Subject: Robot arm for our glue cells

We build glue cells with a four-station table, and now want our own six-axis arm to carry a small air-operated glue gun. Painting arms are too dear for this work. We need 300 a year.

The arm must carry 5 kg, gun included, with 1256 mm reach from the swivel axis to the wrist centre. The load may put 8 N m on the wrist's roll and bend axes and 3 N m on the tool's own axis. We need at least 160°/s on the three main axes and 320°/s at the wrist. The swivel must cover 300° in all. With the gun on, the wrist must tilt 100° each way and turn the tool 300° each way. Bead position must repeat within ±0.2 mm.

The glue is solvent-based, so the arm needs pressurised protection to IEC 60079-2. The cell supplies and monitors clean air; pressure inside the arm must stay under 0.4 bar. Glue and gun air come from the cell too.

The arm stands on four M16 floor anchors on a 260 mm square. The tool face is ISO 9409-1-31.5-4-M5. Two fitters position the arm with a light hoist, so please stay under 125 kg. Supply is 200 V and 1.5 kVA; the controller is in our own cabinet.

Our price aim is 18,000 euros per arm without controller, with tooling paid back within two years.

The designer's answer:

**What the glue cell asks of the axes**

1. **The shoulder stands 200 mm ahead of the swivel axis.** The links are 520 mm from shoulder to elbow, then 130 mm up and 520 mm forward to the wrist. Stretched out, that is 200 + 520 + √(130² + 520²) = 1256 mm. I estimate the shoulder's load there from mass allowances: lower arm 17 kg at 0.26 m, elbow 13 kg at 0.52 m, forearm 8 kg at 0.87 m and wrist 1.8 kg at 1.056 m give 197 N m. The 5 kg load adds 49 N × 1.056 m + 8 N m = 60 N m, about 256 N m in all. With the shoulder right over the swivel axis, the load alone would add 49 × 0.2 = 10 N m and use up the 265 N m of the reducer I can fit.

2. **Moving links are aluminium A356; the base is cast iron.** Iron links would be 2.7 times as heavy, and the shoulder has only 9 N m in hand. The base doesn't move, so there iron costs nothing in torque.

**Keeping vapour away from six motors**

3. **Motors, encoder board, battery and harness lie inside one purged room.** Leads outside the arm would each need their own protection. So swivel, shoulder and elbow have hollow reducers, and the harness runs through their centres. A motor on the axis would block that way. Each sits beside it instead, 67.5 mm off at swivel and shoulder and 48 mm at the elbow, and drives through spur gears.

4. **Two 3 mm hoses carry clean air to nozzles in the forearm, which blow toward its tip.** It returns past every motor to a vent in the entry plate. The vent's bore is 6 mm against 2.5 mm at each inlet, to hold the pressure down. Covers close on 1 mm NBR gaskets squeezed to 0.8 mm.

5. **Glue stays outside.** Its hose and the two gun-air hoses start at an ear of the entry plate, beside the purged box, and run along the outside of the arm.

**Torque and bead accuracy**

6. **Swivel and shoulder share one drive size.** That serves the price. The ratio is 36.57 × 69/21 = 120. At 80 % efficiency the 750 W swivel motor gives 2.39 × 120 × 0.8 = 230 N m. The 1 kW shoulder motor gives 306 N m, held to the reducer's 265.

7. **The spur stage comes before the reducer.** Tooth play of 0.16 mm at a 51.75 mm radius, divided by 36.57, is 0.11 mm at full reach. With the spur gears last it would be 37 times that.

8. **The elbow has a 400 W motor and 109:1.** It needs about 70 N m: forearm 27, wrist 9, load 34. Motor and gears give 1.27 × 109 × 0.8 = 111 N m, and the reducer is rated at 98.

9. **Eight M8 screws on an 88 mm circle carry the swivel joint, and eight more the shoulder.** At 20 kN each and 0.15 friction they hold 8 × 20 × 0.15 × 44 = 1,056 N m, against a 660 N m peak. Washers halve the pressure under the heads to about 146 MPa, which the aluminium hub needs.

**A slim wrist between two cheeks**

10. **Bend and twist motors lie across the forearm.** Motors behind the elbow would need nested shafts and more bevel gears. Here two 0.9 kg motors at 0.24 and 0.32 m cost the elbow only 5 N m. Toothed belts run under the side covers. Twist passes through a mitre pair on the bend axis, so bending turns the tool by a fiftieth, which the controller takes out.

11. **Roll, bend and twist use the same 100 W motor with strain-wave units.** Ratios are 80, 60 and 50. Rated torques are 17, 11 and 9 N m, against load moments of 8, 8 and 3.

**Cables that twist, stops that give**

12. **The harness is tied on both sides of each joint that it passes, at mid-range.** Free runs are 600 mm at the swivel, 680 at the shoulder, 425 at the elbow and 498 at the roll axis. Acetal liners keep it off the tubes and hub bores.

13. **The swivel's stop is a soft 20 mm S355 pin.** At peak torque it sees 660 / 0.18 = 3.7 kN. At 55 mm from its root that is 257 MPa, still elastic below the steel's 345. A full-speed crash brings about 185 J; the pin then bends under 15 kN at most and is replaced, to spare the casting. Whether its boss and the turret's lug stand that force is still to be worked out. Shoulder and elbow stop on polyurethane.

**Making 300 a year**

Twelve aluminium casting patterns are needed. If a die costs 60,000 euros, dies for all of them would add 12 × 60,000 / 600 = 1,200 euros per arm over two years. Sand casting avoids most of that and allows cored rooms.

- Base: cast iron, sand-cast; the foot is milled first and is the datum.
- Turret, lower arm, elbow, forearm, wrist housing and covers: A356, sand-cast, with 3 mm stock on rims and 2 mm in bores, then machined and painted.
- Floor cover, swivel ring, entry and motor plates: S235, laser-cut. Stays, saddles and clips are cut and bent from sheet steel.
- Gears: 16MnCr5, hobbed and case-hardened.
- Mitre shafts and tool flange: 42CrMo4, turned. Cable tubes, bearing sleeve and bearing spacers: C45, turned.
- Seal tracks and pulley spacer: stainless 420, turned, hardened and ground.
- Swivel pin: S355; hose posts: 6061-T6; tool spacer: brass; all turned.
- Gaskets: cut from NBR sheet.
- Pulleys: 6061-T6, turned and grooved.
- Gun bracket, gun block and top plate: 6061-T6, milled and left bare.
- Roll flange, roll plate, wrist cap, twist carrier and motor adapter: 6061-T6, turned or milled.
- Liners, roll sleeve, floor guard and hose guide: acetal, turned.
- Bought: motors with brakes and absolute encoders, reducers, mitre gears, bearings, belts, seals, buffers, connectors, air fittings and gun.

**Putting it together, and getting back in**

1. Press the seal track onto the base, and the stop pin into it. Build the swivel reducer into the turret and bolt it down from below.
2. Fit the shoulder reducer, both main motors and the lower arm.
3. Build the elbow with its drive and bolt it on. Add roll unit, belt and motor.
4. Screw on the forearm from inside, through four driver holes that are then plugged.
5. Build the wrist between the cheeks. Fit its motors and tension the belts by sliding them in their slots.
6. Draw in and tie the harness; connect the entry plate.
7. Fit the covers, then gun and hoses. Zero each axis with a gauge over pins in its paired holes.

The encoder battery sits on the entry plate, which draws out on the harness loop. Main gears are greased by nipples outside.

**Check against the brief**

Not yet in the model that follows: the gun bracket's round guide, certified cable plugs and a safe battery circuit, all asked for below. Each of them holds up release.

- Reach: met, 1256 mm.
- Payload 5 kg: to be tested with a long hold at full stretch. On estimated masses the shoulder needs 256 of its 265 N m there, the tightest margin in the arm. Weighed parts must replace the estimates in that sum before release; above 265, the links must be lightened.
- Wrist moments: met, 17, 11 and 9 N m rated against 8, 8 and 3. The wrist's own 1.8 kg adds at most 1.5 to the first two.
- Speed: designed for 185°/s on the main axes and 360, 410 and 500°/s at the wrist. Roll then needs 4,800 rpm from its motor, and swivel 3,700. All six motors are rated near 3,000 and must run faster than that, so check their torque curves first; to be tested.
- Swivel: met, 340° against 300°.
- Tilt with gun: 120° each way as drawn. The gun would touch the forearm just beyond that, so the controller must hold that limit. The hoses' new guide may lower it; that 100° stays free is to be checked once the guide has its size.
- Tool turn: missed with the gun on. The axis turns 300° each way, where the controller stops it, but the gun hoses aren't yet safe over that range. Toward 360° they would bend on about 5 mm by estimate, and how much wider they bend at 300° isn't worked out. So they are wear parts; whether they kink is to be tested. Hose of this size usually needs about 10 mm, and a split would spray solvent-based glue. The gun bracket must get a round guide that keeps the hoses above their maker's smallest bend over 300° each way; its size has to be worked out, and its weight comes off the 5 kg.
- Repeatability ±0.2 mm: to be tested. The 0.11 mm above is the swivel's spur gears alone; play in the other axes, reducers and belts has to be added up beforehand.
- IEC 60079-2: missed until cable plugs and battery circuit are settled. The arm is then to be tested and certified, with the 0.4 bar and the purge time through the small hoses. The two cable plugs at the back lie outside the purged room and need their own protection: both must become types certified for your cell's zone, which may call for new cut-outs in the entry plate. The encoder battery stays live when the purge air is off, so its circuit must be made intrinsically safe, which may limit the choice of encoder. When that air fails, your cabinet must cut the encoders' 5 V along with motor and brake power; this is to be tried before the arm runs in the cell. NBR gaskets and polyurethane hoses need a soak in your solvent.
- Mass: met by estimate, 111.5 kg of 125 with gun and anchors; to be weighed.
- Supply: 200 V met. The motors total 2.45 kW, so 1.5 kVA over a real cycle is to be tested, and the controller must cap their joint draw.
- Floor and tool interfaces: met, with four 18 mm holes for M16 on a 260 mm square, and four M5 on 31.5 mm round a 20 mm recess, with a 5 mm pin.
- Price: not costed, nor is tooling payback within two years shown. Both need quotes for patterns, castings and bought units. Sand castings, the shared main drive and the single type of wrist motor serve it. The slim main, elbow and bend seals, moulded to order, work against it.
- Also weak: at the ends of roll, the purge hoses twist 190° over a 498 mm free run, about 380°/m on average. Life is to be tested.

design.py (build123d, millimetres) builds the pieces and their assembly, and ends with product, the parts list, where each made piece names the folder of its shop programs. Part 1 of 4:

FILE: design.py
"""The arm faces -y. Its axes are S (swivel), L (shoulder), U (elbow), R (roll), B (bend) and T (twist).
A casting is its skin, less its cored room, less its machined cuts."""
import math
from collections import defaultdict
from contextlib import contextmanager
from dataclasses import dataclass, replace
from functools import cache

from build123d import *


# ---------------------------------------------------------------- skeleton and pose
SHOULDER_HEIGHT = 325
SHOULDER_OFFSET = 200
ARM_LENGTH = 520
ELBOW_OFFSET = 130
FOREARM_LENGTH = 520
FLANGE_DISTANCE = 86
LEAN = 64  # the lower arm, back from upright
DROOP = 1  # the forearm, below level

WORLD = Location()
ARM = Pos(0, -SHOULDER_OFFSET, SHOULDER_HEIGHT) * Rot(-LEAN, 0, 0)
ELBOW = ARM * Pos(0, 0, ARM_LENGTH) * Rot(LEAN + DROOP, 0, 0)
FOREARM = ELBOW * Pos(0, 0, ELBOW_OFFSET)
WRIST = FOREARM * Pos(0, -FOREARM_LENGTH, 0)

# ---------------------------------------------------------------- shop standards
WALL = 6
UPPER_WALL = 4.5  # of elbow and forearm
COVER_WALL = 4
ARM_COVER_WALL = 5  # of the two covers on the lower arm, whose screw bosses it feeds
STOCK = 3  # on the rims of castings
SEAT_STOCK = 2  # in their bores and on their pads
DRAFT = math.tan(math.radians(1.5))
GASKET = 1
GAP = 0.8  # a gasket, squeezed
PLAY = 0.04  # off a pilot's diameter
LEAD = 0.5
SPOT = 0.6  # depth of a spot face
PITCH = {3: 0.5, 4: 0.7, 5: 0.8, 6: 1, 8: 1.25, 10: 1.5, 16: 2}
TAP_DRILL = {3: 2.5, 4: 3.3, 5: 4.2, 6: 5, 8: 6.8, 10: 8.5}
CLEARANCE = {3: 3.4, 4: 4.5, 5: 5.5, 6: 6.6, 8: 9, 16: 18}
HEAD = {3: 5.5, 4: 7, 5: 8.5, 6: 10, 8: 13, 16: 24}  # ISO 4762
KEY = {3: 2.5, 4: 3, 5: 4, 6: 5, 8: 6, 16: 14}
COUNTERBORE = {3: 6, 4: 8, 5: 9.5, 6: 11}
WASHER = {4: (4.3, 9, 0.8), 8: (8.4, 16, 1.6)}  # ISO 7089
SET_SCREW_LENGTH = 5  # ISO 4026 M4
X, Y, Z = Vector(1, 0, 0), Vector(0, 1, 0), Vector(0, 0, 1)


# ---------------------------------------------------------------- sketches
def polar(r, angle, x=0, y=0):
    return x + r * math.cos(math.radians(angle)), y + r * math.sin(math.radians(angle))


def bolt_circle(d, count, first=0):
    return [polar(d / 2, first + 360 * k / count) for k in range(count)]


def level(z):
    return Plane.XY.offset(z)


def shifted(plane, x=0, y=0, z=0, turn=0):
    """The plane moved along its own axes, and turned about its normal."""
    u, v = polar(1, turn)
    return Plane(plane.from_local_coords((x, y, z)), plane.x_dir * u + plane.y_dir * v, plane.z_dir)


def flipped(plane):
    return Plane(plane.origin, plane.x_dir, -plane.z_dir)


def radial(plane, angle, r, z=0):
    """The plane that looks outward from that plane's normal, at radius r and height z."""
    side = shifted(plane, turn=angle)
    return Plane(side.from_local_coords((r, 0, z)), plane.z_dir, side.x_dir)


def axis_of(plane):
    return Axis(plane.origin, plane.z_dir)


def corners(x0, x1, y0, y1, r):
    return [(x1 - r, y0 + r, r), (x1 - r, y1 - r, r), (x0 + r, y1 - r, r), (x0 + r, y0 + r, r)]


def outline(circles, grow=0, plane=Plane.XY):
    """The face inside a band laid anticlockwise round circles (x, y, r). A negative r is a hollow."""
    circles = [(Vector(x, y), r + grow) for x, y, r in circles]
    if len(circles) == 1:
        return plane * Face(Wire.make_circle(circles[0][1], Plane(circles[0][0])))
    spans = []
    for (a, ra), (b, rb) in zip(circles, circles[1:] + circles[:1]):
        out = (b - a).normalized().rotate(Axis.Z, -math.degrees(math.acos((ra - rb) / (b - a).length)))
        spans.append((a + out * ra, b + out * rb))
    edges = []
    for (a, b), (c, _) in zip(spans, spans[1:] + spans[:1]):
        edges += [Edge.make_line(a, b), Edge.make_tangent_arc(b, b - a, c)]
    return plane * Face(Wire(edges))


def disc(d, plane=Plane.XY, at=(0, 0)):
    return outline([(*at, d / 2)], 0, plane)


def polygon(points, plane=Plane.XY):
    """The face within points (x, y), or (x, y, r) for a rounded corner."""
    face = Face(Wire.make_polygon([p[:2] for p in points]))
    for x, y, r in (p for p in points if len(p) == 3):
        face = face.fillet_2d(r, [face.vertices().sort_by_distance((x, y, 0))[0]])
    return plane * face


def section(points, plane=Plane.XY):
    """A half section (radius, height) about the plane's normal."""
    return polygon(points, Plane(plane.origin, plane.x_dir, -plane.y_dir))


def window(circles, wall, screws, boss, plane=Plane.XY, blend=5.5):
    """The opening inside a rim that swells round each screw."""
    face = outline(circles, -wall).cut(*[disc(2 * boss, at=p) for p in screws]).faces().sort_by(SortBy.AREA)[-1]
    face = Face(face.outer_wire().offset_2d(-blend).offset_2d(blend))
    return plane * (face if face.normal_at().Z > 0 else -face)


def toothed(teeth, flank, plane=Plane.XY):
    """A wheel whose flanks are arcs through three points (radius, half the tooth's angle), root first."""
    edges = []
    for k in range(teeth):
        up = [polar(r, 360 * k / teeth - a) for r, a in flank]
        down = [polar(r, 360 * k / teeth + a) for r, a in reversed(flank)]
        onward = polar(flank[0][0], 360 * (k + 1) / teeth - flank[0][1])
        edges += [Edge.make_three_point_arc(*up), Edge.make_line(up[2], down[0]),
                  Edge.make_three_point_arc(*down), Edge.make_line(down[2], onward)]
    return plane * Face(Wire(edges))


def involute(module, teeth, backlash):
    """Root, pitch point and tip of a 20 degree flank."""
    pitch, pressure = module * teeth / 2, math.radians(20)
    half = (math.pi * module / 2 - backlash) / (2 * pitch) + math.tan(pressure) - pressure
    rolls = [(r, math.acos(min(pitch * math.cos(pressure) / r, 1))) for r in (pitch - 1.25 * module, pitch, pitch + module)]
    return [(r, math.degrees(half - math.tan(a) + a)) for r, a in rolls]


# ---------------------------------------------------------------- features, for use inside BuildPart
def turn(points, plane=Plane.XY, mode=Mode.ADD):
    revolve(section(points, plane), axis_of(plane), mode=mode)


def ring(bore, d, z0, z1, plane=Plane.XY, mode=Mode.ADD):
    turn([(bore / 2, z0), (d / 2, z0), (d / 2, z1), (bore / 2, z1)], plane, mode)


def taper(circles, steps, plane=Plane.XY, mode=Mode.ADD):
    """A drafted body through steps (height, growth of the outline)."""
    loft([outline(circles, grow, plane.offset(z)) for z, grow in steps], ruled=True, mode=mode)


def edges_on(part, plane):
    return [e for e in part.edges() if all(abs(plane.to_local_coords(e @ t).Z) < 0.01 for t in (0, 0.3, 0.7, 1))]


def blend(part, body, r):
    """Adds the body, with a fillet where it meets what is there."""
    before = part.part
    add(body)
    fillet(new_edges(before, body, combined=part.part), r)


def turned(points, plane):
    return Solid.revolve(section(points, plane), 360, axis_of(plane))


def machine(cuts):
    if cuts:
        add([solid for cut in cuts for solid in cut.solids()], mode=Mode.SUBTRACT)


@dataclass
class Seat:
    """A round machined recess with its floor on the plane. cored: the opening in that floor; spigot: what stays standing."""
    plane: Plane
    d: float
    depth: float
    cored: float = 0
    spigot: float = 0
    fit: bool = False

    def solids(self):
        r, s, z = self.d / 2, self.spigot / 2, self.depth
        outer = [(r, z - LEAD), (r + LEAD, z)] if self.fit and not s else [(r, z)]
        inner = [(s - LEAD, z), (s, z - LEAD)] if self.fit and s else [(s, z)]
        return [turned([(s, 0), (r, 0), *outer, *inner], self.plane)]


@dataclass
class BackFace:
    """A round face on the far side of a web, cut through the web's bore. The web lies above the plane."""
    plane: Plane
    d: float
    depth: float = 4

    def solids(self):
        return [Solid.make_cylinder(self.d / 2, self.depth, flipped(self.plane))]


@dataclass
class Rim:
    """A flat machined band of that width inside an outline."""
    plane: Plane
    circles: list
    width: float
    depth: float = STOCK + 1
    over: float = 3

    def solids(self):
        return [Solid.extrude(outline(self.circles, self.over, self.plane), self.plane.z_dir * self.depth)]


@dataclass
class Pocket:
    """A milled recess whose floor is a sketch on the plane."""
    plane: Plane
    floor: Face
    depth: float
    corner: float = 5.5

    def solids(self):
        return [Solid.extrude(self.plane * self.floor, self.plane.z_dir * self.depth)]


@dataclass
class Holes:
    """Holes with their mouths on the plane. kind: drill, flat (a counterbore) or ream."""
    plane: Plane
    points: list
    d: float
    depth: float
    through: bool = False
    kind: str = "drill"
    tap: int = 0
    thread: float = 0

    def solids(self):
        r, z = self.d / 2, -self.depth
        tip = 0 if self.through or self.kind == "flat" else r * math.tan(math.radians(31 if self.kind == "ream" else 20))
        wall = [(r, z), (r, 0)]
        if self.tap:
            wall = ([] if self.through else [(r, z), (r, -self.thread)]) + [(self.tap / 2, -self.thread), (self.tap / 2, 0)]
        hole = turned([(0, 0), (0, z - tip), *wall], Plane.XY)
        return [hole.moved(shifted(self.plane, *p).location) for p in self.points]

    def threads(self):
        return [{"male": False, "d": self.tap, "pitch": PITCH[self.tap], "from": list(self.plane.from_local_coords((*p, 0))),
                 "to": list(self.plane.from_local_coords((*p, -self.thread)))} for p in self.points if self.tap]


@dataclass
class Screws:
    """Socket screws Mm x length that clamp grip mm onto the tapped face in the plane.
    through: that piece's thickness, if tapped right through. washer: one lies under each head."""
    plane: Plane
    points: list
    m: int
    length: float
    grip: float
    through: float = 0
    washer: bool = False

    @property
    def lift(self):
        return WASHER[self.m][2] if self.washer else 0

    def tapped(self):
        thread = self.through or math.ceil(self.length - self.grip - self.lift + 1.5 * PITCH[self.m])
        depth = self.through or thread + 2.5 * PITCH[self.m]
        return Holes(self.plane, self.points, TAP_DRILL[self.m], depth, bool(self.through), tap=self.m, thread=thread)

    def passing(self, thickness, sunk=0, under=Plane.XY):
        """The holes of a clamped piece that lies on the plane under."""
        heads = [Holes(under.offset(thickness), self.points, COUNTERBORE[self.m], sunk, kind="flat")] if sunk else []
        return heads + [Holes(under.offset(thickness - sunk), self.points, CLEARANCE[self.m], thickness - sunk, True)]

    def heads(self, below=0):
        return [shifted(self.plane, *p, self.grip + self.lift - below) for p in self.points]


CENTRE = [(0, 0)]
PLUG_LENGTH = 8  # ISO 4026 M8
PLUG_SUNK = 2


def grease_way(plane, depth, m=8):
    """A drilled way whose mouth is tapped for a nipple or a plug."""
    return Holes(plane.offset(LEAD), CENTRE, TAP_DRILL[m], depth + LEAD, tap=m, thread=12 + LEAD)


def fixing_hole(plane, m=8, length=13):
    """For a DIN 580 eyebolt, or the screw of a shipping bracket. Both come off once the robot is anchored."""
    return Screws(plane, CENTRE, m, length, 0).tapped()


def zero_hole(plane):
    """One of a pair across a joint. The axis is at its zero when a gauge slides over a pin in each."""
    return Holes(plane.offset(LEAD), CENTRE, 4, 8, kind="ream")


# ---------------------------------------------------------------- servo motors
@dataclass
class Motor:
    """A 200 V AC servo with brake and absolute encoder. Its flange lies on z = 0, its shaft points to -z.
    Frame, pilot and bolt circle are the catalogue's; shaft end, shaft seal and sockets are to the robot maker's order."""
    title: str
    frame: float
    pilot: float
    circle: float
    m: int
    flange: float
    ends: tuple  # of stator, brake and encoder
    encoder_d: float
    shaft: tuple  # diameter and length to the shoulder, diameter and length to the tip
    key: tuple  # width, and reach from the axis; no width means a flat
    end_screw: int
    plug: str
    socket_turn: float
    grams: tuple  # stator, rotor, brake, encoder

    def screws(self, plane, length, through=0):
        return Screws(plane, bolt_circle(self.circle, 4, 45), self.m, length, self.flange, through)

    def socket(self, power):
        """The mouth of the power or the encoder socket."""
        out = Vector(*polar(1, 180 - self.socket_turn))
        stator, brake, encoder = self.ends
        foot = Vector(-self.frame / 2, 10 * out.Y,
                      (stator + brake) / 2) if power else out * self.encoder_d / 2 + Z * (brake + encoder) / 2
        return Plane(foot + out * 7, Z, out)


MAIN_MOTOR = Motor("AC servo motor 200 V 750 W 2.39 N m with 24 V brake and absolute encoder", 80, 70, 90, 6, 8, (92, 128, 160), 62,
                   (19, 5, 16, 24.5), (5, 10), 6, "Mini-Fit 2x3", 0, (2300, 850, 900, 250))
SHOULDER_MOTOR = replace(MAIN_MOTOR, title="AC servo motor 200 V 1000 W 3.18 N m with 24 V brake and absolute encoder",
                         ends=(117, 153, 185), grams=(2850, 1100, 900, 250))
ELBOW_MOTOR = Motor("AC servo motor 200 V 400 W 1.27 N m with 24 V brake and absolute encoder", 60, 50, 70, 5, 9, (76, 106, 132),
                    48,
                    (14, 9, 8, 29), (3, 5.2), 3, "Micro-Fit 2x3", 0, (950, 350, 450, 150))
WRIST_MOTOR = Motor("flat AC servo motor 200 V 100 W 0.32 N m with 24 V brake and absolute encoder", 60, 50, 70, 4, 6, (42, 68, 91),
                    46,
                    (10, 5.5, 8, 18), (0, 3.5), 0, "Micro-Fit 2x3", 45, (430, 140, 230, 100))


# ---------------------------------------------------------------- main drives
@dataclass
class Drive:
    """A hollow cycloidal reducer with a spur stage.
    z runs from its output face toward the motor, which lies off the axis along +x."""
    title: str
    ratio: float
    motor: Motor
    flange_d: float
    spigot_d: float
    output_d: float
    input_d: float
    wheel_bore: float
    seal: tuple  # bore, outside
    tube: tuple  # bore, outside, its seal's outside
    mouth: float  # where the housing begins
    flange: tuple
    back: float
    wheel: tuple
    wall: tuple  # of the gear room
    plate: float
    module: float
    teeth: tuple  # pinion, wheel
    case_bolts: tuple  # circle, count, size, length
    output_bolts: tuple
    wheel_bolts: tuple
    grams: tuple  # case, output, input

    @property
    def offset(self):
        return self.module * sum(self.teeth) / 2

    @property
    def track_bore(self):
        return self.seal[0] - 2 * TRACK["wall"]

    @property
    def track(self):
        """Where the ring on which the main seal runs begins and ends. Its lead-in lies wholly beyond the seal."""
        return self.mouth - 2, self.mouth + SEAL_WIDTH + 3

    @property
    def drain(self):
        """The middle of the room between main seal and case flange, where grease leaves the main bearings."""
        return (self.mouth + SEAL_WIDTH + self.flange[0]) / 2 + 1

    @property
    def gear_room(self):
        return round(self.module * (self.teeth[1] + 2) + 5.4)

    @property
    def pinion_room(self):
        return round(self.module * (self.teeth[0] + 2) + 5.6)

    @property
    def pinion_length(self):
        return self.wall[1] + self.plate - self.motor.shaft[1] - self.wheel[0] + 1

    def motor_plane(self, plane):
        return shifted(plane, self.offset, 0, self.wall[1] + self.plate)

    def case_screws(self, plane=Plane.XY):
        circle, count, m, length = self.case_bolts
        return Screws(flipped(plane.offset(self.flange[1])), bolt_circle(circle, count, 180 / count), m, length,
                      self.flange[1] - self.flange[0])

    def output_screws(self, plane=Plane.XY):
        circle, count, m, length = self.output_bolts
        return Screws(flipped(plane), bolt_circle(circle, count), m, length, HUB_WEB, washer=True)

    def wheel_screws(self, plane=Plane.XY):
        circle, count, m, length = self.wheel_bolts
        return Screws(plane.offset(self.wheel[0]), bolt_circle(circle, count), m, length, self.wheel[1] - self.wheel[0])

    def housing_core(self):
        """The half section of the cored bore in which the reducer's seats are cut."""
        steps = [(self.flange_d + 1, self.mouth - STOCK - 1, self.flange[1]), (self.spigot_d, self.flange[1], self.back + 1),
                 (self.gear_room, self.back + 1, self.wall[0]), (self.tube[1] + 4, self.wall[0], self.wall[1] + 10)]
        points = [(d / 2 - SEAT_STOCK, z - SEAT_STOCK) for d, z0, z1 in steps for z in (z0, z1)]
        return [(0, points[0][1]), *points, (0, points[-1][1])]

    def housing_cuts(self, plane):
        def front(z):
            return flipped(plane.offset(z))
        tube_hole = self.tube[1] + 4
        shoulder = self.mouth + SEAL_WIDTH
        return [Seat(front(shoulder), self.seal[1], SEAL_WIDTH, self.flange_d - 5, fit=True),
                Seat(front(self.flange[1]), self.flange_d + 1, self.flange[1] - shoulder, self.spigot_d - 6),
                Seat(front(self.back + 1), self.spigot_d, self.back + 1 - self.flange[1], self.gear_room - 6, fit=True),
                Seat(front(self.wall[0]), self.gear_room, self.wall[0] - self.back - 1, tube_hole - 6),
                self.case_screws(plane).tapped(),
                Seat(plane.offset(self.wall[1] - TUBE_SEAL_WIDTH), self.tube[2], TUBE_SEAL_WIDTH, tube_hole - 6, fit=True),
                Seat(plane.offset(self.wall[0] - 1), tube_hole, self.wall[1] - self.wall[0] - TUBE_SEAL_WIDTH + 1, tube_hole - 6),
                Holes(shifted(plane, self.offset, 0, self.wall[1]), CENTRE, self.pinion_room, self.wall[1] - self.back - 0.5,
                      kind="flat")]

    def hub_core(self):
        """The half section of the cored recess in the link that the output carries."""
        top = self.track[1] + STOCK + 1
        r, way = self.output_d / 2 - SEAT_STOCK, self.tube[1] / 2
        return [(0, -HUB_WEB - 6), (way, -HUB_WEB - 6), (way, SEAT_STOCK), (r, SEAT_STOCK), (r, PILOT_DEPTH + SEAT_STOCK),
                (self.spigot_d / 2 - 1, PILOT_DEPTH + SEAT_STOCK), (self.spigot_d / 2 - 0.5, top), (0, top)]

    def hub_cuts(self, plane, outside):
        """The seats of seal track, pilot, liner and screws in that link, which is faced out to the diameter outside."""
        shoulder, top = self.track
        collar, web = LINER["collar"][1] + LINER["play"] / 2, HUB_WEB + STOCK
        screws = self.output_screws(plane)
        return [Seat(plane.offset(top), self.seal[0] + 12, STOCK + 1, self.spigot_d - 4),
                Seat(plane.offset(shoulder), outside, top - shoulder, spigot=self.track_bore + TRACK["grip"], fit=True),
                Seat(plane.offset(PILOT_DEPTH), self.spigot_d + 3, top - PILOT_DEPTH, self.output_d - 6),
                Seat(plane, self.output_d, PILOT_DEPTH, self.tube[1] - 2, fit=True),
                Seat(plane.offset(-collar), self.tube[1] + LINER["collar"][0], collar, self.tube[1] - 2),
                Seat(plane.offset(-web), self.tube[1] + LINER["nose"][0], web - collar, self.tube[1] - 2),
                Holes(plane, screws.points, CLEARANCE[screws.m], HUB_WEB + SEAT_STOCK, True),
                Holes(screws.plane.offset(HUB_WEB + STOCK), screws.points, 17, STOCK, kind="flat")]


HUB_WEB = 14
PILOT_DEPTH = 5
SEAL_WIDTH = 8
TRACK = dict(wall=3, grip=0.08, lead=(1.3, 2.4))  # a hard, plunge-ground ring with a lead-in for the lip
TUBE_SEAL_WIDTH = 7
TUBE_FLANGE = (14, 3)  # its recess in the output: wider than the tube by, deep
TUBE_RING = dict(step=8, cord=2, squeezed=1.6)  # an O-ring on the flange's step keeps the grease in, and takes the tube along
# A liner keeps the harness off hub bore and tube; its collar is shut in between the two. Nose, collar: wider than the tube by, long
LINER = dict(wall=2, nose=(4, 20), collar=(8, 2), proud=4, play=0.2, mouths=(4.5, 1.5))
BACKLASH = 0.08
END_WASHER = {8: (8.4, 24, 2), 6: (6.4, 18, 1.6), 4: (4.3, 12, 1), 3: (3.2, 9, 0.8)}  # ISO 7093
MAIN_DRIVE = Drive("hollow cycloidal reducer size 27C, 36.57:1, 265 N m, with angular-contact main bearings", 36.57, MAIN_MOTOR,
                   flange_d=181, spigot_d=150, output_d=128, input_d=62, wheel_bore=46, seal=(165, 185), tube=(36, 40, 52),
                   mouth=11, flange=(31, 51), back=63, wheel=(66, 78), wall=(86, 98), plate=0, module=1.5, teeth=(21, 69),
                   case_bolts=(166, 12, 8, 35), output_bolts=(88, 8, 8, 30), wheel_bolts=(54, 6, 4, 20),
                   grams=(3300, 4700, 500))
ELBOW_DRIVE = Drive("hollow cycloidal reducer size 10C, 27:1, 98 N m, with angular-contact main bearings", 27, ELBOW_MOTOR,
                    flange_d=146, spigot_d=116, output_d=100, input_d=48, wheel_bore=36, seal=(130, 150), tube=(27, 30, 40),
                    mouth=7, flange=(25, 41), back=50, wheel=(52, 62), wall=(68, 77), plate=8, module=1, teeth=(19, 77),
                    case_bolts=(134, 8, 6, 30), output_bolts=(70, 6, 8, 30), wheel_bolts=(42, 6, 3, 16),
                    grams=(1900, 2450, 250))
S_PLANE = shifted(level(100), turn=75)
DRUM = Plane((0, -SHOULDER_OFFSET, SHOULDER_HEIGHT), Y, X)
L_OUTPUT_X = -38
U_OUTPUT_X = -44
L_PLANE = shifted(DRUM, z=L_OUTPUT_X, turn=-35)
U_PLANE = shifted(Plane.YZ, z=U_OUTPUT_X, turn=-90)
ADAPTER_SCREWS = Screws(shifted(U_PLANE, ELBOW_DRIVE.offset, 0, ELBOW_DRIVE.wall[1]),
                        [(x, y) for x in (-15, -1) for y in (-39, 39)], 5, 16, ELBOW_DRIVE.plate)
ADAPTER = [(30, -30, 8), (30, 30, 8), (6, 30, 6), (6, 46, 7), (-21, 46, 7), (-30, 30, 5), (-30, -30, 5), (-21, -46, 7), (6, -46, 7),
           (6, -30, 6)]
ADAPTER_BORE = 22
ADAPTER_SPIGOT = 4
MOTOR_PILOT = 3

# ---------------------------------------------------------------- cable holders and stops
STAY = dict(t=2, height=70, foot=18, width=26, waist=30, holes=[(-12, -7), (-12, 7)], screw=8, washer=False)
LONG_STAY = dict(t=3, height=150, foot=22, width=30, waist=125, holes=[(-16, -8), (-16, 8)], screw=8, washer=True)
TALL_STAY = LONG_STAY | dict(height=130, waist=60, screw=10)  # it lengthens the twisting runs at S and U
STAY_TIP = dict(bar=18, neck=10, notch=6, tie=7)  # the tie lies in two notches under a head
SADDLE = dict(r=6.5, span=36, width=14, t=1, bend=1.5)
BATTERY_CLIP = dict(r=18.5 / 2, span=36, width=12, t=1, bend=1.5)
CLIP = dict(r=4, span=28, width=10, t=1, bend=1.5)
GUIDE = dict(bore=10, d=15, length=12, flare=(1.5, 2.5, 5))  # each mouth: wider by, deep, its radius
GUIDE_STRAP = dict(r=6.5, rise=1, span=28, width=8, t=1, bend=1.5)  # it lies in the guide's waist
GUIDE_WAIST = (2 * GUIDE_STRAP["r"], *[(GUIDE["length"] + side * (GUIDE_STRAP["width"] + 0.4)) / 2 for side in (-1, 1)])

ZERO_ANGLES = {"S": 165, "L": 40, "U": 0, "R": 180, "B": 270, "T": 112.5}  # of each pair of zero holes round its axis

# The stops meet just past the ends of the S, L and U ranges.
STOP_PIN = (16, 40)  # ISO 8735, pressed in; the screw in its end only keeps the pad on
STOP_PIN_FIT = dict(pin=0.015, hole=-0.02)  # m6, in a hole cut by an undersize dowel reamer
PAD = dict(d=26, height=14)  # a ring on that pin
BUFFER = dict(d=30, length=30, m=8, stud=10, r=114)  # two on the turret, r from the shoulder axis
# At full speed and load, U brings 21 J: a buffer gives 11 mm, under 5 kN.
ELBOW_BUFFER = dict(d=20, length=25, m=6, stud=9, r=90)  # two on the lower arm, r from the elbow axis
# S brings 185 J. Its pin bears the drive's peak torque; in a crash it bends, gives 18 mm under 15 kN at most, and is renewed.
SWIVEL_STOP = dict(angle=171, r=180, lug_ends=(160, 215))
SWIVEL_PIN = dict(d=20, seat=45, free=48, grip=0.03, ring_grip=0.3)  # a stop pad is stretched over its tip


def stay_screws(plane, size=STAY):
    return Screws(plane, size["holes"], 4, size["screw"], size["t"], washer=size["washer"])


def saddle_screws(plane, size):
    return Screws(plane, bolt_circle(size["span"], 2), 4, 8, size["t"])


def pin_hole(plane):
    return Holes(plane, CENTRE, STOP_PIN[0] + STOP_PIN_FIT["hole"], STOP_PIN[1] - PAD["height"] + LEAD, kind="ream")


def pad_screw(plane):
    return Screws(plane.offset(PAD["height"]), CENTRE, 8, 12, END_WASHER[8][2])


def buffer_seats(plane, stops, size, z, lean=0):
    """stops: each buffer's face round the plane's normal, and the side on which its block lies. lean: that block's draft."""
    faces = [(shifted(plane, turn=angle), side) for angle, side in stops.items()]
    return [Plane(face.from_local_coords((size["r"], side * size["length"], z)), face.x_dir, face.y_dir * -side - plane.z_dir * lean)
            for face, side in faces]


def buffer_block(stops, size, ends):
    """The outline of the block between two buffers, from one distance along their faces to the other."""
    return [(*tuple(Vector(r, side * (size["length"] + 3)).rotate(Axis.Z, angle))[:2], 3)
            for angle, side in stops.items() for r in ends[::side]]


def buffer_hole(seat, size):
    return Screws(seat, CENTRE, size["m"], size["stud"], 0).tapped()


# ---------------------------------------------------------------- base
FOOT = 152  # half the width over the corner pads
FOOT_WAIST = 146
FOOT_HEIGHT = 20
ANCHOR_PITCH = 260
ANCHOR_WASHERS = (25, 30)  # spring washer, plain washer
ANCHOR_WASHER_THICKNESS = 3
BASE_R = 140
BASE_TOP = 126
BASE_WALL = 7
WELL_D = 244
BOX_HALF = 102.5
BOX = corners(-BOX_HALF, BOX_HALF, 149.5, 420, 27)  # drawn past its open end
BOX_LEAN = 0.02
BOX_TOP = 182
BOX_EDGE = 22
BOX_BOSS = dict(at=(107, 343), r=23, top=112, edge=14)  # a hollow round at the rear corner
FLOOR_OPENING = 172
# The harness loop slides on a round-topped ring that stands 6 above the opening's cast rim
FLOOR_GUARD = dict(bore=155, d=169, height=22, edge=3, seat=180, flange=3)
FLOOR_COVER = (212, 4)
FLOOR_RECESS = 11
SWIVEL_RING = (224, 276, 6)
ENTRY = Plane((0, 370, 92), -X, Y)
ENTRY_OUTLINE = corners(-94, 94, -80, 80, 10)
ENTRY_OPENING = corners(-78, 78, -64, 64, 8)
ENTRY_THICKNESS = 4
ANCHORS = Screws(level(0), [(x * ANCHOR_PITCH / 2, y * ANCHOR_PITCH / 2) for x in (-1, 1) for y in (-1, 1)], 16, 50,
                 FOOT_HEIGHT - SEAT_STOCK + len(ANCHOR_WASHERS) * ANCHOR_WASHER_THICKNESS)
FLOOR_SCREWS = Screws(flipped(level(FLOOR_RECESS)), bolt_circle(196, 8, 22.5), 5, 12, FLOOR_COVER[1] + GAP)
GUARD_RECESS = FLOOR_GUARD["flange"] - GAP + 0.1
RING_SCREWS = Screws(level(BASE_TOP), bolt_circle(258, 6, 25), 6, 16, SWIVEL_RING[2])
ENTRY_SCREWS = Screws(ENTRY, [(x, y) for x in (-86, 0, 86) for y in (-72, 0, 72) if x or y], 6, 16, ENTRY_THICKNESS + GAP)
BASE_EYE = Plane((0, 290, BOX_TOP + 1))
SWIVEL_PIN_SEAT = Plane((0, SWIVEL_STOP["r"], 140))
PIN_BAY = corners(-30, 30, -50, 26, 10)  # open to the front, with room for the pin to bend
DRAIN_R, DRAIN_ANGLE = 72, 150
S_DRAIN = radial(Plane.XY, DRAIN_ANGLE, BASE_R - 0.5, S_PLANE.origin.Z)
# The gun hoses are clipped to the box's side, and to a pad that lies in the middle of the lower arm's sweep
CLIP_PAD = dict(x=-143.5, half=23, top=114)
BASE_CLIPS = [shifted(Plane((x, y, 0), Z + X * BOX_LEAN, Z * BOX_LEAN - X), z, turn=angle)
              for x, y, z, angle in ((-BOX_HALF, 250, 50, 0), (CLIP_PAD["x"], 0, 106, 90))]
BASE_CLIP_SCREWS = [replace(saddle_screws(BASE_CLIPS[0], CLIP), through=BASE_WALL + LEAD), saddle_screws(BASE_CLIPS[1], CLIP)]
EARTH_SCREW = Screws(Plane((FOOT, 0, 11), Y, X), CENTRE, 8, 12, 0, washer=True)  # for the cell's earth lead
BASE_CUTS = [
    Rim(flipped(level(0)), corners(-FOOT, FOOT, -375, FOOT, 5), FOOT),
    Seat(FLOOR_SCREWS.plane, FLOOR_COVER[0] + 4, FLOOR_RECESS, FLOOR_OPENING - 4), FLOOR_SCREWS.tapped(),
    Seat(FLOOR_SCREWS.plane.offset(-GUARD_RECESS), FLOOR_GUARD["seat"], GUARD_RECESS, FLOOR_OPENING - 4),
    Seat(level(BASE_TOP), 2 * BASE_R + 4, STOCK + 1, WELL_D - 10),
    Seat(S_PLANE.offset(MAIN_DRIVE.mouth - 2), WELL_D, BASE_TOP - S_PLANE.origin.Z - MAIN_DRIVE.mouth + 2, spigot=WELL_D - 40),
    *MAIN_DRIVE.hub_cuts(S_PLANE, WELL_D - 20), RING_SCREWS.tapped(),
    Holes(level(FOOT_HEIGHT), ANCHORS.points, 34, SEAT_STOCK, kind="flat"),
    *ANCHORS.passing(FOOT_HEIGHT, 0, flipped(level(FOOT_HEIGHT))),
    Seat(BASE_EYE, 36, STOCK + 1), fixing_hole(BASE_EYE),
    Seat(SWIVEL_PIN_SEAT, 36, STOCK), Holes(SWIVEL_PIN_SEAT, CENTRE, SWIVEL_PIN["d"], SWIVEL_PIN["seat"], kind="ream"),
    grease_way(S_DRAIN, BASE_R - DRAIN_R - 1),
    Holes(level(S_PLANE.origin.Z + PILOT_DEPTH), [polar(DRAIN_R, DRAIN_ANGLE)], 8, PILOT_DEPTH + 4),
    zero_hole(radial(Plane.XY, ZERO_ANGLES["S"], BASE_R - 1, BASE_TOP - 7)),
    Rim(ENTRY, corners(-102, 102, -96, 92, 5), 36, STOCK + 3), ENTRY_SCREWS.tapped(),
    Rim(EARTH_SCREW.plane, corners(-18, 18, -14, 14, 5), 14), EARTH_SCREW.tapped(),
    *[screws.tapped() for screws in BASE_CLIP_SCREWS]]


def box_body(wall, floor, end):
    with BuildPart() as part:
        taper(BOX, [(z, -wall - z * BOX_LEAN) for z in (floor, BOX_TOP - wall)])
        fillet(edges_on(part, level(BOX_TOP - wall)), BOX_EDGE - wall)
        split(bisect_by=end, keep=Keep.BOTTOM)
    return part.part


def box_boss(wall, floor):
    r, top = BOX_BOSS["r"] - wall, BOX_BOSS["top"] - wall
    return turned([(0, floor), (r, floor), (r - 2, top, BOX_BOSS["edge"] - wall), (0, top)], Plane((*BOX_BOSS["at"], 0), -X, Z))


def connection_box():
    end = Plane(ENTRY.offset(STOCK + 0.7).origin, -X, Y + Z * BOX_LEAN)
    with BuildPart() as part:
        add(box_body(0, -STOCK - 5, end))
        fillet([edge for edge in edges_on(part, end) if edge.center().Z > 0], 5)
        blend(part, box_boss(0, -STOCK - 10), 3)
        split(bisect_by=level(-STOCK))
    return part.part


@cache
def base_skin():
    side = [(FOOT - 18, 18 - FOOT, 18), (FOOT - 10, -82, 10), (FOOT_WAIST + 10, -64, -10), (FOOT_WAIST + 10, 64, -10),
            (FOOT - 10, 82, 10)]
    foot = [(*tuple(Vector(x, y).rotate(Axis.Z, a))[:2], r) for a in (0, 90, 180, 270) for x, y, r in side]
    with BuildPart() as part:
        taper(foot, [(-STOCK, 0), (FOOT_HEIGHT, -0.6)])
        fillet(edges_on(part, level(FOOT_HEIGHT)), 2)
        turn([(0, 10), (BASE_R + 2.8, 10), (BASE_R + 2.5, FOOT_HEIGHT + 0.5), (BASE_R + 1, FOOT_HEIGHT + 3),
              (BASE_R - 1.5, BASE_TOP + STOCK), (0, BASE_TOP + STOCK)])
        taper(corners(-92, 92, 60, 200, 12), [(-STOCK, 0), (BASE_TOP - 8, -3)])  # cable duct
        add(connection_box())
        turn([(0, -4), (15, -4), (14, STOCK), (0, STOCK)], BASE_EYE)
        taper(PIN_BAY, [(SEAT_STOCK, -3), (SEAT_STOCK + 3, 0), (BOX_TOP + 1 - SWIVEL_PIN_SEAT.origin.Z, 1.3)], SWIVEL_PIN_SEAT,
              Mode.SUBTRACT)
        taper(corners(120, FOOT + SEAT_STOCK + 0.5, -15, 15, 4), [(-STOCK, 0), (FOOT_HEIGHT + 4, -0.6)])  # earthing boss
        taper(corners(CLIP_PAD["x"], -120, -CLIP_PAD["half"], CLIP_PAD["half"], 4),
              [(z, -z * BOX_LEAN) for z in (FOOT_HEIGHT - 1, CLIP_PAD["top"])])
    return part.part


@cache
def base_room():
    r, deck = BASE_R - BASE_WALL, S_PLANE.origin.Z
    under, ceiling = deck - HUB_WEB - SEAT_STOCK, deck + MAIN_DRIVE.track[0] - BASE_WALL - 1
    with BuildPart() as part:
        turn([(0, -STOCK - 1), (FLOOR_OPENING / 2, -STOCK - 1), (FLOOR_OPENING / 2, 26, 3), (110, 26, 3), (116, 12, 3), (r, 12, 5),
              (r - 1.5, ceiling, 5), (84, ceiling, 5), (66, under, 5), (0, under)])
        taper(corners(-82, 82, 96, 200, 8), [(19, 0), (deck - 4, 0)])
        add(box_body(BASE_WALL, BASE_WALL, ENTRY.offset(-20)))
        add(box_boss(BASE_WALL, BASE_WALL + 1))
        extrude(outline(ENTRY_OPENING, 0, ENTRY.offset(-25)), 32)
        turn([(0, -22), (12, -22), (19, 0), (0, 0)], BASE_EYE, Mode.SUBTRACT)
        taper(PIN_BAY, [(-BASE_WALL, 9), (BOX_TOP - SWIVEL_PIN_SEAT.origin.Z, 10.3)], SWIVEL_PIN_SEAT, Mode.SUBTRACT)
        taper([(0, 0, 30)], [(-SWIVEL_PIN["seat"] - 11, -4), (-BASE_WALL - 6, 1), (0, 4)], SWIVEL_PIN_SEAT,
              Mode.SUBTRACT)  # the pin's boss, in one with the box's front wall
        taper(corners(DRAIN_R - 11, BASE_R, -8, 8, 4), [(deck - 10, 0), (deck + 4, 1)], shifted(Plane.XY, turn=DRAIN_ANGLE),
              Mode.SUBTRACT)  # round the grease drain
        turn(MAIN_DRIVE.hub_core(), S_PLANE)
        spigot, well = MAIN_DRIVE.track_bore / 2 + SEAT_STOCK, deck + MAIN_DRIVE.mouth
        turn([(0, BASE_TOP - 1), (spigot, BASE_TOP - 1), (spigot + 1, well), (WELL_D / 2 - 3, well),
              (WELL_D / 2 - 2, BASE_TOP + STOCK + 1), (0, BASE_TOP + STOCK + 1)])
    return part.part


def casting(skin, room, cuts):
    with BuildPart() as part:
        add(skin)
        add(room, mode=Mode.SUBTRACT)
        machine(cuts)
    return part.part


def make_base():
    return casting(base_skin(), base_room(), BASE_CUTS)


def flat_piece(face, thickness, screws, opening=None):
    with BuildPart() as part:
        extrude(face, thickness, Z)
        if opening:
            extrude(opening, thickness, Z, mode=Mode.SUBTRACT)
        machine(screws.passing(thickness))
    return part.part


def make_floor_cover():
    return flat_piece(disc(FLOOR_COVER[0]), FLOOR_COVER[1], FLOOR_SCREWS)


def make_floor_gasket():
    return flat_piece(disc(FLOOR_COVER[0]), GASKET, FLOOR_SCREWS, disc(FLOOR_GUARD["seat"]))


def make_swivel_ring():
    return flat_piece(disc(SWIVEL_RING[1]), SWIVEL_RING[2], RING_SCREWS, disc(SWIVEL_RING[0]))


def make_entry_gasket():
    return flat_piece(outline(ENTRY_OUTLINE), GASKET, ENTRY_SCREWS, outline(ENTRY_OPENING))


# What the entry plate carries, in its own frame with the inside on z = 0
INSIDE = flipped(Plane.XY)
POWER_SOCKET = Plane((-54, 16, ENTRY_THICKNESS))
POWER_CUTOUT = corners(-17.5, 17.5, -32.5, 32.5, 3)  # heavy-duty housing size 10B
POWER_SCREWS = Screws(POWER_SOCKET, [(x, y) for x in (-16, 16) for y in (-41.5, 41.5)], 4, 8, 4, ENTRY_THICKNESS)
SIGNAL_SOCKET = Plane((-54, -48, ENTRY_THICKNESS))
SIGNAL_CUTOUT = 20  # M23 flange socket
SIGNAL_SCREWS = Screws(SIGNAL_SOCKET, bolt_circle(28, 4, 45), 3, 6, 2.5, ENTRY_THICKNESS)
AIR_PORTS = Screws(level(ENTRY_THICKNESS), [(62, y) for y in (-12, -32, -52)], 10, 10, 0, ENTRY_THICKNESS)
AIR_BORES = (2.5, 6)  # two in, one out: the wide outlet keeps the arm under 0.4 bar while it is purged
ENTRY_EAR = [(122, -70, 10), (122, -14, 10), (100, 2, -6)]  # beside the box, so that no glue enters the purged room
SUPPLY_PORTS = replace(AIR_PORTS, points=[(118, y) for y in (-64, -42, -20)])  # glue, trigger air and spray air
SUPPLY_BORE = 3
BOARD = (104, 56, 1.6)
BOARD_HOLE = 3.2
BOARD_SOCKETS = {"signal": ("J1", -16, 20), "S": ("J2", -25, 2), "L": ("J3", 0, 2), "U": ("J4", 25, 2), "R": ("J5", -25, -16),
                 "B": ("J6", 0, -16), "T": ("J7", 25, -16), "battery": ("J8", 16, 20), "spare": ("J9", 28, 20)}
# Each encoder has three screened pairs. FG, the screens' net, reaches the entry plate through the board's standoffs.
ENCODER_NETS = {axis: ("+5V", "GND", "VBAT", "GND", f"{axis}_DATA_P", f"{axis}_DATA_N", "FG", "FG", "FG") for axis in "SLURBT"}
SIGNAL_NETS = ("+5V_IN", "GND", *[net for nets in ENCODER_NETS.values() for net in nets[4:6]], "FG")
STANDOFF = 10
BOARD_FEET = Screws(shifted(INSIDE, 23, -28), [(x, y) for x in (-47, 47) for y in (-23, 23)], 3, 4, 0, ENTRY_THICKNESS)
BOARD_SCREWS = Screws(BOARD_FEET.plane.offset(STANDOFF), BOARD_FEET.points, 3, 6, BOARD[2])
BATTERY_SEAT = shifted(INSIDE, 24, 34, turn=90)
ENTRY_STAY = shifted(INSIDE, -20, 38, turn=-90)
BOND_SCREW = Screws(shifted(INSIDE, -20, 12), CENTRE, 4, 6, 1.6, ENTRY_THICKNESS)  # on a ring terminal and a toothed washer
BATTERY_SCREWS = Screws(BATTERY_SEAT, bolt_circle(BATTERY_CLIP["span"], 2), 4, 6, BATTERY_CLIP["t"], ENTRY_THICKNESS, washer=True)
ENTRY_STAY_SCREWS = Screws(ENTRY_STAY, LONG_STAY["holes"], 4, 8, LONG_STAY["t"], ENTRY_THICKNESS, washer=True)
ENTRY_PLATE_CUTS = [screws.tapped() for screws in (POWER_SCREWS, SIGNAL_SCREWS, AIR_PORTS, SUPPLY_PORTS, BOARD_FEET, BOND_SCREW,
                                                   BATTERY_SCREWS, ENTRY_STAY_SCREWS)]


def entry_plate_blank():
    plate = outline(ENTRY_EAR + ENTRY_OUTLINE[1:])
    return plate.cut(outline(POWER_CUTOUT, 0, POWER_SOCKET.offset(-ENTRY_THICKNESS)),
                     disc(SIGNAL_CUTOUT, SIGNAL_SOCKET.offset(-ENTRY_THICKNESS)),
                     *[disc(CLEARANCE[ENTRY_SCREWS.m], at=p) for p in ENTRY_SCREWS.points]).face()


def make_entry_plate():
    with BuildPart() as part:
        extrude(entry_plate_blank(), ENTRY_THICKNESS, Z)
        machine(ENTRY_PLATE_CUTS)
    return part.part


# ---------------------------------------------------------------- turret
DRUM_OUTLINE = [(0, 0, 115), (57, -40, 75)]  # the lobe holds the shoulder motor
DRUM_END = 168
DRUM_RIM = 16
DOME_LUGS = dict(angles=(88, 250), height=28, sunk=5)  # they shroud two screws, so that only a key opens the purged room
DOME = dict(flange=10, ledge=17, height=84, draft=5, edge=28)
TOWER_OUTLINE = [(0, -12, 56), (52, -18, 48), (26, 63, 74), (0, 82, 56)]
TOWER_TOP = 318
TOWER_RIM = 14
SWIVEL_COVER = dict(flange=8, ledge=14, height=52, draft=2, edge=14)
NECK_D = 220
DISC_R = 118
DOME_POINTS = [*[polar(107, a) for a in (72, 126, 168, 216, 268)], *[polar(67, a, *DRUM_OUTLINE[1][:2]) for a in (-66, -4)],
               polar(107, 34)]
DOME_SCREWS = Screws(DRUM.offset(DRUM_END), DOME_POINTS, 6, 25, DOME["flange"] + GAP)
SHROUDED_SCREWS = Screws(DOME_SCREWS.plane, [polar(106, a) for a in DOME_LUGS["angles"]], 6, 35,
                         DOME_LUGS["height"] - DOME_LUGS["sunk"] + GAP)
TOWER_SCREWS = Screws(level(TOWER_TOP),
                      [polar(r - 7, a, x, y) for (x, y, r), angles in zip(TOWER_OUTLINE, ((180, 255), (300,), (0, 62), (115, 180)))
                       for a in angles] + [(93, 2)],
                      5, 20, SWIVEL_COVER["flange"] - SPOT + GAP)
S_STAY = Plane((27, -5, S_PLANE.origin.Z + MAIN_DRIVE.wall[1]), -X, Z)
L_STAY = shifted(DRUM, *polar(74, 42), L_OUTPUT_X + MAIN_DRIVE.wall[1], turn=42)
L_STOP_X = -44
L_STOPS = {322: 1, 8: -1}  # each buffer's face round the drum, from the back over the top, and the side of its block
BUFFER_SEATS = buffer_seats(DRUM, L_STOPS, BUFFER, L_STOP_X, DRAFT)
# Grease goes in at the spur gears, through the reducer and its main bearings, and out behind the main seal
S_INLET = radial(Plane.XY, 180, 108, 180)
L_INLET = radial(DRUM, 25, 117.6, L_OUTPUT_X + MAIN_DRIVE.back + 7)
L_DRAIN = radial(DRUM, 250, 118, L_OUTPUT_X + MAIN_DRIVE.drain)
DRUM_EYES = [Plane((20, -162, 445)), Plane((128, -162, 447))]
SHIPPING_LUG = Plane((-13, -128, 441))
DRUM_MOUNT = Plane((24, -207, 447))


def motor_seat_cuts(plane, stay, size):
    """The motor's side of a main drive's wall."""
    drive = MAIN_DRIVE
    top, motor = plane.offset(drive.wall[1]), drive.motor_plane(plane)
    return [Seat(top, 70, STOCK, 36), Seat(motor, 106, STOCK), Seat(shifted(stay, -size["foot"] / 2), size["foot"] + 20, STOCK),
            Seat(motor.offset(-MOTOR_PILOT - 0.5), drive.motor.pilot, MOTOR_PILOT + 0.5, fit=True),
            drive.motor.screws(motor, 20).tapped(), stay_screws(stay, size).tapped()]


TURRET_CUTS = [
    Seat(flipped(S_PLANE.offset(MAIN_DRIVE.mouth)), 2 * DISC_R, STOCK + 1, MAIN_DRIVE.flange_d - 6),
    Seat(flipped(level(BASE_TOP + 14)), 2 * DISC_R + 24, BASE_TOP + 14 - S_PLANE.origin.Z - MAIN_DRIVE.mouth, spigot=NECK_D),
    Seat(flipped(L_PLANE.offset(MAIN_DRIVE.mouth)), 202, 36, MAIN_DRIVE.flange_d - 6),
    Rim(DOME_SCREWS.plane, DRUM_OUTLINE, DRUM_RIM), DOME_SCREWS.tapped(), SHROUDED_SCREWS.tapped(),
    Rim(TOWER_SCREWS.plane, TOWER_OUTLINE, TOWER_RIM, over=1), TOWER_SCREWS.tapped(),
    *motor_seat_cuts(S_PLANE, S_STAY, TALL_STAY), *MAIN_DRIVE.housing_cuts(S_PLANE),
    *motor_seat_cuts(L_PLANE, L_STAY, STAY), *MAIN_DRIVE.housing_cuts(L_PLANE),
    grease_way(S_INLET, 54), grease_way(L_INLET, 63), grease_way(L_DRAIN, 29),
    *[buffer_hole(seat, BUFFER) for seat in BUFFER_SEATS], fixing_hole(DRUM_MOUNT, 6, 9),
    *[cut for eye, d in zip(DRUM_EYES, (24, 38)) for cut in (Seat(eye, d, STOCK), fixing_hole(eye))], fixing_hole(SHIPPING_LUG),
    zero_hole(radial(Plane.XY, ZERO_ANGLES["S"], DISC_R, BASE_TOP + 22)), zero_hole(radial(DRUM, ZERO_ANGLES["L"], 118, -8))]


def swivel_lug():
    """A wedge under the drum, each of whose sides lands on the pad of the base's pin."""
    short, reach = math.radians(180 - SWIVEL_STOP["angle"]), PAD["d"] / 2
    inner, outer = SWIVEL_STOP["lug_ends"]
    side = [((r * math.sin(short) - reach) / math.cos(short), -r) for r in (outer, inner)]
    plan = [(0, -outer - 1), *side, (0, 1 - inner), *[(-x, y) for x, y in reversed(side)]]
    low = BOX_TOP + 3
    with BuildPart() as part:
        extrude(polygon(plan, level(low)), 30, Z)
        extrude(polygon([(0, low), (24, low + 0.7), (24, low + 31), (-24, low + 31), (-24, low + 0.7)], Plane.XZ), outer + 2, -Y,
                mode=Mode.INTERSECT)
    return part.part


@cache
def turret_skin():
    bottom, left = S_PLANE.origin.Z + MAIN_DRIVE.mouth - STOCK, L_OUTPUT_X + MAIN_DRIVE.mouth - SEAT_STOCK
    with BuildPart() as part:
        taper(DRUM_OUTLINE, [(left, 2), (0, 3), (DRUM_END + STOCK, 0)], DRUM)
        fillet(edges_on(part, DRUM.offset(left)), 14)
        taper(TOWER_OUTLINE, [(160, 0), (TOWER_TOP + STOCK, 0)])
        fillet(edges_on(part, level(160)), 12)
        taper([(0, -86, 22), (62, -72, 34), (62, -20, 34), (0, -20, 22)],
              [(164, 0), (TOWER_TOP - 3, 0)])  # throat between tower and drum
        turn([(0, bottom), (NECK_D / 2 + SEAT_STOCK, bottom), (NECK_D / 2 + SEAT_STOCK, 136), (DISC_R, 138), (DISC_R, 174, 12),
              (67, 180, 8), (64, 197, 6), (0, 200)])
        turn([(0, -50), (10, -50), (8.5, 0), (0, 0)], S_INLET)
        block = buffer_block(L_STOPS, BUFFER, (BUFFER["r"] - BUFFER["d"] / 2, BUFFER["r"] + BUFFER["d"] / 2))
        taper(block, [(x, (x - L_STOP_X) * DRAFT) for x in (L_STOP_X - BUFFER["d"] / 2, 0)], DRUM)
        add(swivel_lug())
        taper(corners(102, 122, -8, 8, 4), [(-26, -0.7), (0, 0), (4, -0.5)], shifted(DRUM, turn=113))  # pointer
        taper(corners(58, 84, 80, 116, 4), [(-26.5, -0.7), (0, 0), (3, -0.5)], DRUM)  # lug for the shipping bracket
        taper(corners(-16, 52, 96, 122.5, 3), [(-14, -0.5), (0, 0), (36, -0.9)], DRUM)  # lifting pad
        taper(corners(26, 50, 90, 124, 3), [(117, 0), (139, -0.6)], DRUM)  # lifting lug
    return part.part

@cache
def turret_room():
    pad = MAIN_DRIVE.wall[1] + SEAT_STOCK
    with BuildPart() as part:
        taper(DRUM_OUTLINE, [(40, -WALL), (DRUM_END - 34, -WALL - 1), (DRUM_END - 22, -DRUM_RIM),
                             (DRUM_END + STOCK + 1, -DRUM_RIM)], DRUM)
        fillet(edges_on(part, DRUM.offset(40)), 5)
        taper(TOWER_OUTLINE, [(S_PLANE.origin.Z + pad, -WALL), (TOWER_TOP - 30, -WALL), (TOWER_TOP - 20, -TOWER_RIM),
                              (TOWER_TOP + STOCK + 1, -TOWER_RIM)])
        extrude(outline(corners(42, 89, 236, 300, 12), 0, Plane.XZ.offset(30)), 80)  # cable way
        for boss, r in ((L_PLANE, 64), (shifted(L_PLANE, MAIN_DRIVE.offset), 51),
                        (shifted(L_STAY, -9, 0, -MAIN_DRIVE.wall[1]), 17)):
            turn([(0, 70), (r + 1, 70), (r, pad), (0, pad)], boss, Mode.SUBTRACT)
        turn([(0, -24), (7, -24), (12, -12), (0, -12)], DRUM_EYES[1], Mode.SUBTRACT)
        turn(MAIN_DRIVE.housing_core(), S_PLANE)
        turn(MAIN_DRIVE.housing_core(), L_PLANE)
    return part.part


def make_turret():
    return casting(turret_skin(), turret_room(), TURRET_CUTS)


def hood(circles, size, wall=0, slope=None):
    """The crown of a flanged cover or, with a wall, the room under it. With a slope it falls toward -x."""
    top, ledge = size["height"] - wall, size["ledge"] + wall
    with BuildPart() as part:
        taper(circles, [(-STOCK - bool(wall), -ledge), (top, -ledge - size["draft"])])
        if slope:
            start = slope["start"] + wall * math.tan(math.radians(slope["angle"] / 2))
            x, z = polar(-150, slope["angle"], start, top)
            extrude(polygon([(x, z), (-x, z), (-x, top), (start, top, slope["r"] - wall)], Plane.XZ), 300, both=True,
                    mode=Mode.INTERSECT)
        fillet([e for e in part.edges() if min((e @ 0).Z, (e @ 1).Z) > 0], max(size["edge"] - wall, 3))
    return part.part


def cover_skin(circles, size, slope=None):
    with BuildPart() as part:
        taper(circles, [(-STOCK, 0), (size["flange"], -0.4)])
        fillet(edges_on(part, level(size["flange"])), 1.5)
        add(hood(circles, size, 0, slope))
        ledge = next(face for face in part.faces() if face.inner_wires())
        fillet(ledge.inner_wires()[0].edges(), size["flange"] / 2 - 1.5)
    return part.part


def cover_cuts(circles, size, screws, sunk=0):
    return [Rim(flipped(level(0)), [(x, -y, r) for x, y, r in reversed(circles)], size["ledge"] + COVER_WALL),
            *screws.passing(size["flange"], sunk)]


DOME_CUTS = [*cover_cuts(DRUM_OUTLINE, DOME, DOME_SCREWS), *SHROUDED_SCREWS.passing(DOME_LUGS["height"], DOME_LUGS["sunk"])]
SWIVEL_COVER_CUTS = cover_cuts(TOWER_OUTLINE, SWIVEL_COVER, TOWER_SCREWS, SPOT)


@cache
def shoulder_dome_skin():
    with BuildPart() as part:
        add(cover_skin(DRUM_OUTLINE, DOME))
        for angle in DOME_LUGS["angles"]:
            taper(corners(90, 114.3, -9, 9, 5), [(2, 0), (DOME_LUGS["height"], -0.7)], shifted(Plane.XY, turn=angle))
    return part.part


def make_shoulder_dome():
    return casting(shoulder_dome_skin(), hood(DRUM_OUTLINE, DOME, COVER_WALL), DOME_CUTS)


def make_swivel_cover():
    return casting(cover_skin(TOWER_OUTLINE, SWIVEL_COVER), hood(TOWER_OUTLINE, SWIVEL_COVER, COVER_WALL), SWIVEL_COVER_CUTS)


def make_dome_gasket():
    screws = replace(DOME_SCREWS, points=DOME_POINTS + SHROUDED_SCREWS.points)
    return flat_piece(outline(DRUM_OUTLINE), GASKET, screws, outline(DRUM_OUTLINE, -DRUM_RIM))


def make_swivel_gasket():
    return flat_piece(outline(TOWER_OUTLINE), GASKET, TOWER_SCREWS, outline(TOWER_OUTLINE, -TOWER_RIM))


# ---------------------------------------------------------------- lower arm: z along it, x along its two axes
ARM_TOP = shifted(Plane.YZ, 0, ARM_LENGTH)
L_HUB = Plane.YZ.offset(L_OUTPUT_X)
U_HUB = ARM_TOP.offset(U_OUTPUT_X)
HUB_R = (98, 77)  # at the drum, at the cover
HUB_END = -152
HUB_OPENING = 106
TOP_HUB_R = 78
# Rows: z, outer face, inner face, half width
BEAM = [(10, -144, -62, 73), (80, -148, -62, 70), (150, -157, -62, 61), (220, -164, -62, 57),
        (290, -166, -62, 56), (360, -166, -62, 57), (430, -166, -62, 60), (500, -166, -62, 66)]
BEAM_EDGE = 12
HUB_COVER = dict(r=(74, 68), height=82, sunk=6.5)
HUB_SCREWS = Screws(flipped(Plane.YZ.offset(HUB_END)), bolt_circle(121, 4, 45), 6, 90,
                    HUB_COVER["height"] - HUB_COVER["sunk"] + GAP)
HATCH = Plane((-171, 0, ARM_LENGTH), -Y, -X)
HATCH_OUTLINE = [(0, 0, 70), (0, -225, 41)]
HATCH_RIM = 13
CABLE_COVER = dict(flange=7, ledge=13, height=24, draft=2, edge=9)
HATCH_POINTS = [*[polar(63.5, a) for a in (0, 60, 120, 180)],
                *[(s * x, y) for x, y in ((54, -80), (43.5, -160), (32, -238)) for s in (-1, 1)]]
HATCH_SCREWS = Screws(HATCH, HATCH_POINTS, 5, 16, CABLE_COVER["flange"] + GAP)
SADDLE_SEATS = [Plane((-86, 0, z), -Y, -X) for z in (320, 380)]
ARM_BOND = Screws(Plane((-86, 22, 430), -Y, -X), CENTRE, 4, 8, BOND_SCREW.grip)
CLIP_SEATS = [shifted(Plane.XY, 0, y, CABLE_COVER["height"], angle) for y, angle in ((-20, 0), (-215, 35))]
L_PAD = radial(Plane.YZ, 192, HUB_R[0] - 0.5, L_STOP_X)
L_LUG = 74.5  # the face that meets the upper buffer, round the shoulder axis
U_STOP_X = -49
U_STOPS = {199: 1, 252: -1}  # each buffer's face round the elbow axis, and the side of its block
U_BUFFER_SEATS = buffer_seats(ARM_TOP, U_STOPS, ELBOW_BUFFER, U_STOP_X)
SHIPPING_BOSS = Plane((-46, -36, 190), Y, X)
BOSS_OUTLINE = [(0, 0, 13), (36, 0, 14)]
SHIPPING_RIB = Plane((-54.5, 34, 420), Y, X)
LOWER_ARM_CUTS = [
    *MAIN_DRIVE.hub_cuts(L_HUB, 2 * HUB_R[0] + 12), *ELBOW_DRIVE.hub_cuts(U_HUB, 2 * TOP_HUB_R + 16),
    Seat(HUB_SCREWS.plane, 2 * HUB_R[1] + 4, STOCK + 1, HUB_OPENING - 4), HUB_SCREWS.tapped(),
    Rim(HATCH, HATCH_OUTLINE, HATCH_RIM), HATCH_SCREWS.tapped(),
    *[cut for seat in SADDLE_SEATS
      for cut in (Rim(seat, corners(-25, 25, -9, 9, 8), 9, over=2.5), saddle_screws(seat, SADDLE).tapped())],
    Seat(ARM_BOND.plane, 22, STOCK), ARM_BOND.tapped(),
    Rim(SHIPPING_BOSS, BOSS_OUTLINE, 15), fixing_hole(SHIPPING_BOSS), fixing_hole(SHIPPING_RIB, 6, 9),
    pin_hole(L_PAD), *[buffer_hole(seat, ELBOW_BUFFER) for seat in U_BUFFER_SEATS],
    zero_hole(radial(Plane.YZ, ZERO_ANGLES["L"], HUB_R[0] - 0.5, -36)), zero_hole(radial(ARM_TOP, ZERO_ANGLES["U"], TOP_HUB_R, -45))]


def beam_sections(wall):
    """Both side faces rise to a slight ridge, where the mould parts."""
    faces = []
    for z, outer, inner, half in BEAM:
        x0, x1, y, r, lean = outer + wall, inner - wall, half - wall, BEAM_EDGE - wall, half * DRAFT
        faces.append(polygon([(x1, 0), (x1 - lean, y, r), (x0 + lean, y, r), (x0, 0), (x0 + lean, -y, r), (x1 - lean, -y, r)],
                             level(z)))
    return faces


def shoulder_lug():
    with BuildPart() as part:
        taper(corners(-68, L_STOP_X + 12, 86, 128, 3), [(-40, -1), (0, 0), (6, -0.3)], Plane.XZ)
        extrude(polygon([(0, 0), polar(200, L_LUG), polar(200, 110)], Plane.YZ), 80, -X, mode=Mode.INTERSECT)
    return part.part


def elbow_lug():
    """The block that carries the two elbow buffers."""
    block = buffer_block(U_STOPS, ELBOW_BUFFER, (TOP_HUB_R - 14, ELBOW_BUFFER["r"] + ELBOW_BUFFER["d"] / 2))
    front, back, lean = U_STOP_X + 11, U_STOP_X - 25, 100 * DRAFT
    with BuildPart() as part:
        extrude(outline(block, 0, ARM_TOP.offset(back)), front - back, X)
        extrude(polygon([(front, 0), (back, 0), (back + lean, -100), (front - lean, -100)]), ARM_LENGTH, Z, mode=Mode.INTERSECT)
    return part.part


@cache
def lower_arm_skin():
    def nose(drive, x):
        r, top = drive.track_bore / 2 + SEAT_STOCK, x + drive.track[1] + STOCK
        return [(r, x + drive.mouth + 0.5), (r, top), (0, top)]
    with BuildPart() as part:
        loft(beam_sections(0))
        blend(part, turned([(0, -186), (HUB_R[1] - 1, -186), (HUB_R[1] + 2, -88, 60), (HUB_R[0] - 4, -54, 30),
                            (HUB_R[0], L_OUTPUT_X + MAIN_DRIVE.mouth),
                            *nose(MAIN_DRIVE, L_OUTPUT_X)], shifted(Plane.YZ, turn=-90)), 8)
        blend(part, turned([(0, -186), (TOP_HUB_R - 2.5, -186), (TOP_HUB_R, U_OUTPUT_X + ELBOW_DRIVE.mouth),
                            *nose(ELBOW_DRIVE, U_OUTPUT_X)], shifted(ARM_TOP, turn=90)), 6)
        ring(0, 2 * HUB_R[0], STOCK, 40, HUB_SCREWS.plane, Mode.SUBTRACT)
        ring(0, 2 * HUB_R[0], -3, 40, HATCH, Mode.SUBTRACT)
        taper(HATCH_OUTLINE, [(-14, 0), (STOCK, 0)], HATCH)
        turn([(0, -14), (18, -14), (14.5, 0, 1.5), (0, 0)], L_PAD)
        add(elbow_lug())
        add(shoulder_lug())
        taper(BOSS_OUTLINE, [(-20, 1), (SEAT_STOCK, 0)], SHIPPING_BOSS)
        x, _, z = SHIPPING_RIB.origin
        taper(corners(-74, x, z - 7, z + 7, 3), [(-48, -1.2), (0, 0), (25, -0.7)], Plane.XZ)
        turn([(0, -16), (8, -16), (7, 0, 2), (0, 0)], Plane((-156, -63, 236), X, -Y))  # spare boss for a hose clip
    return part.part
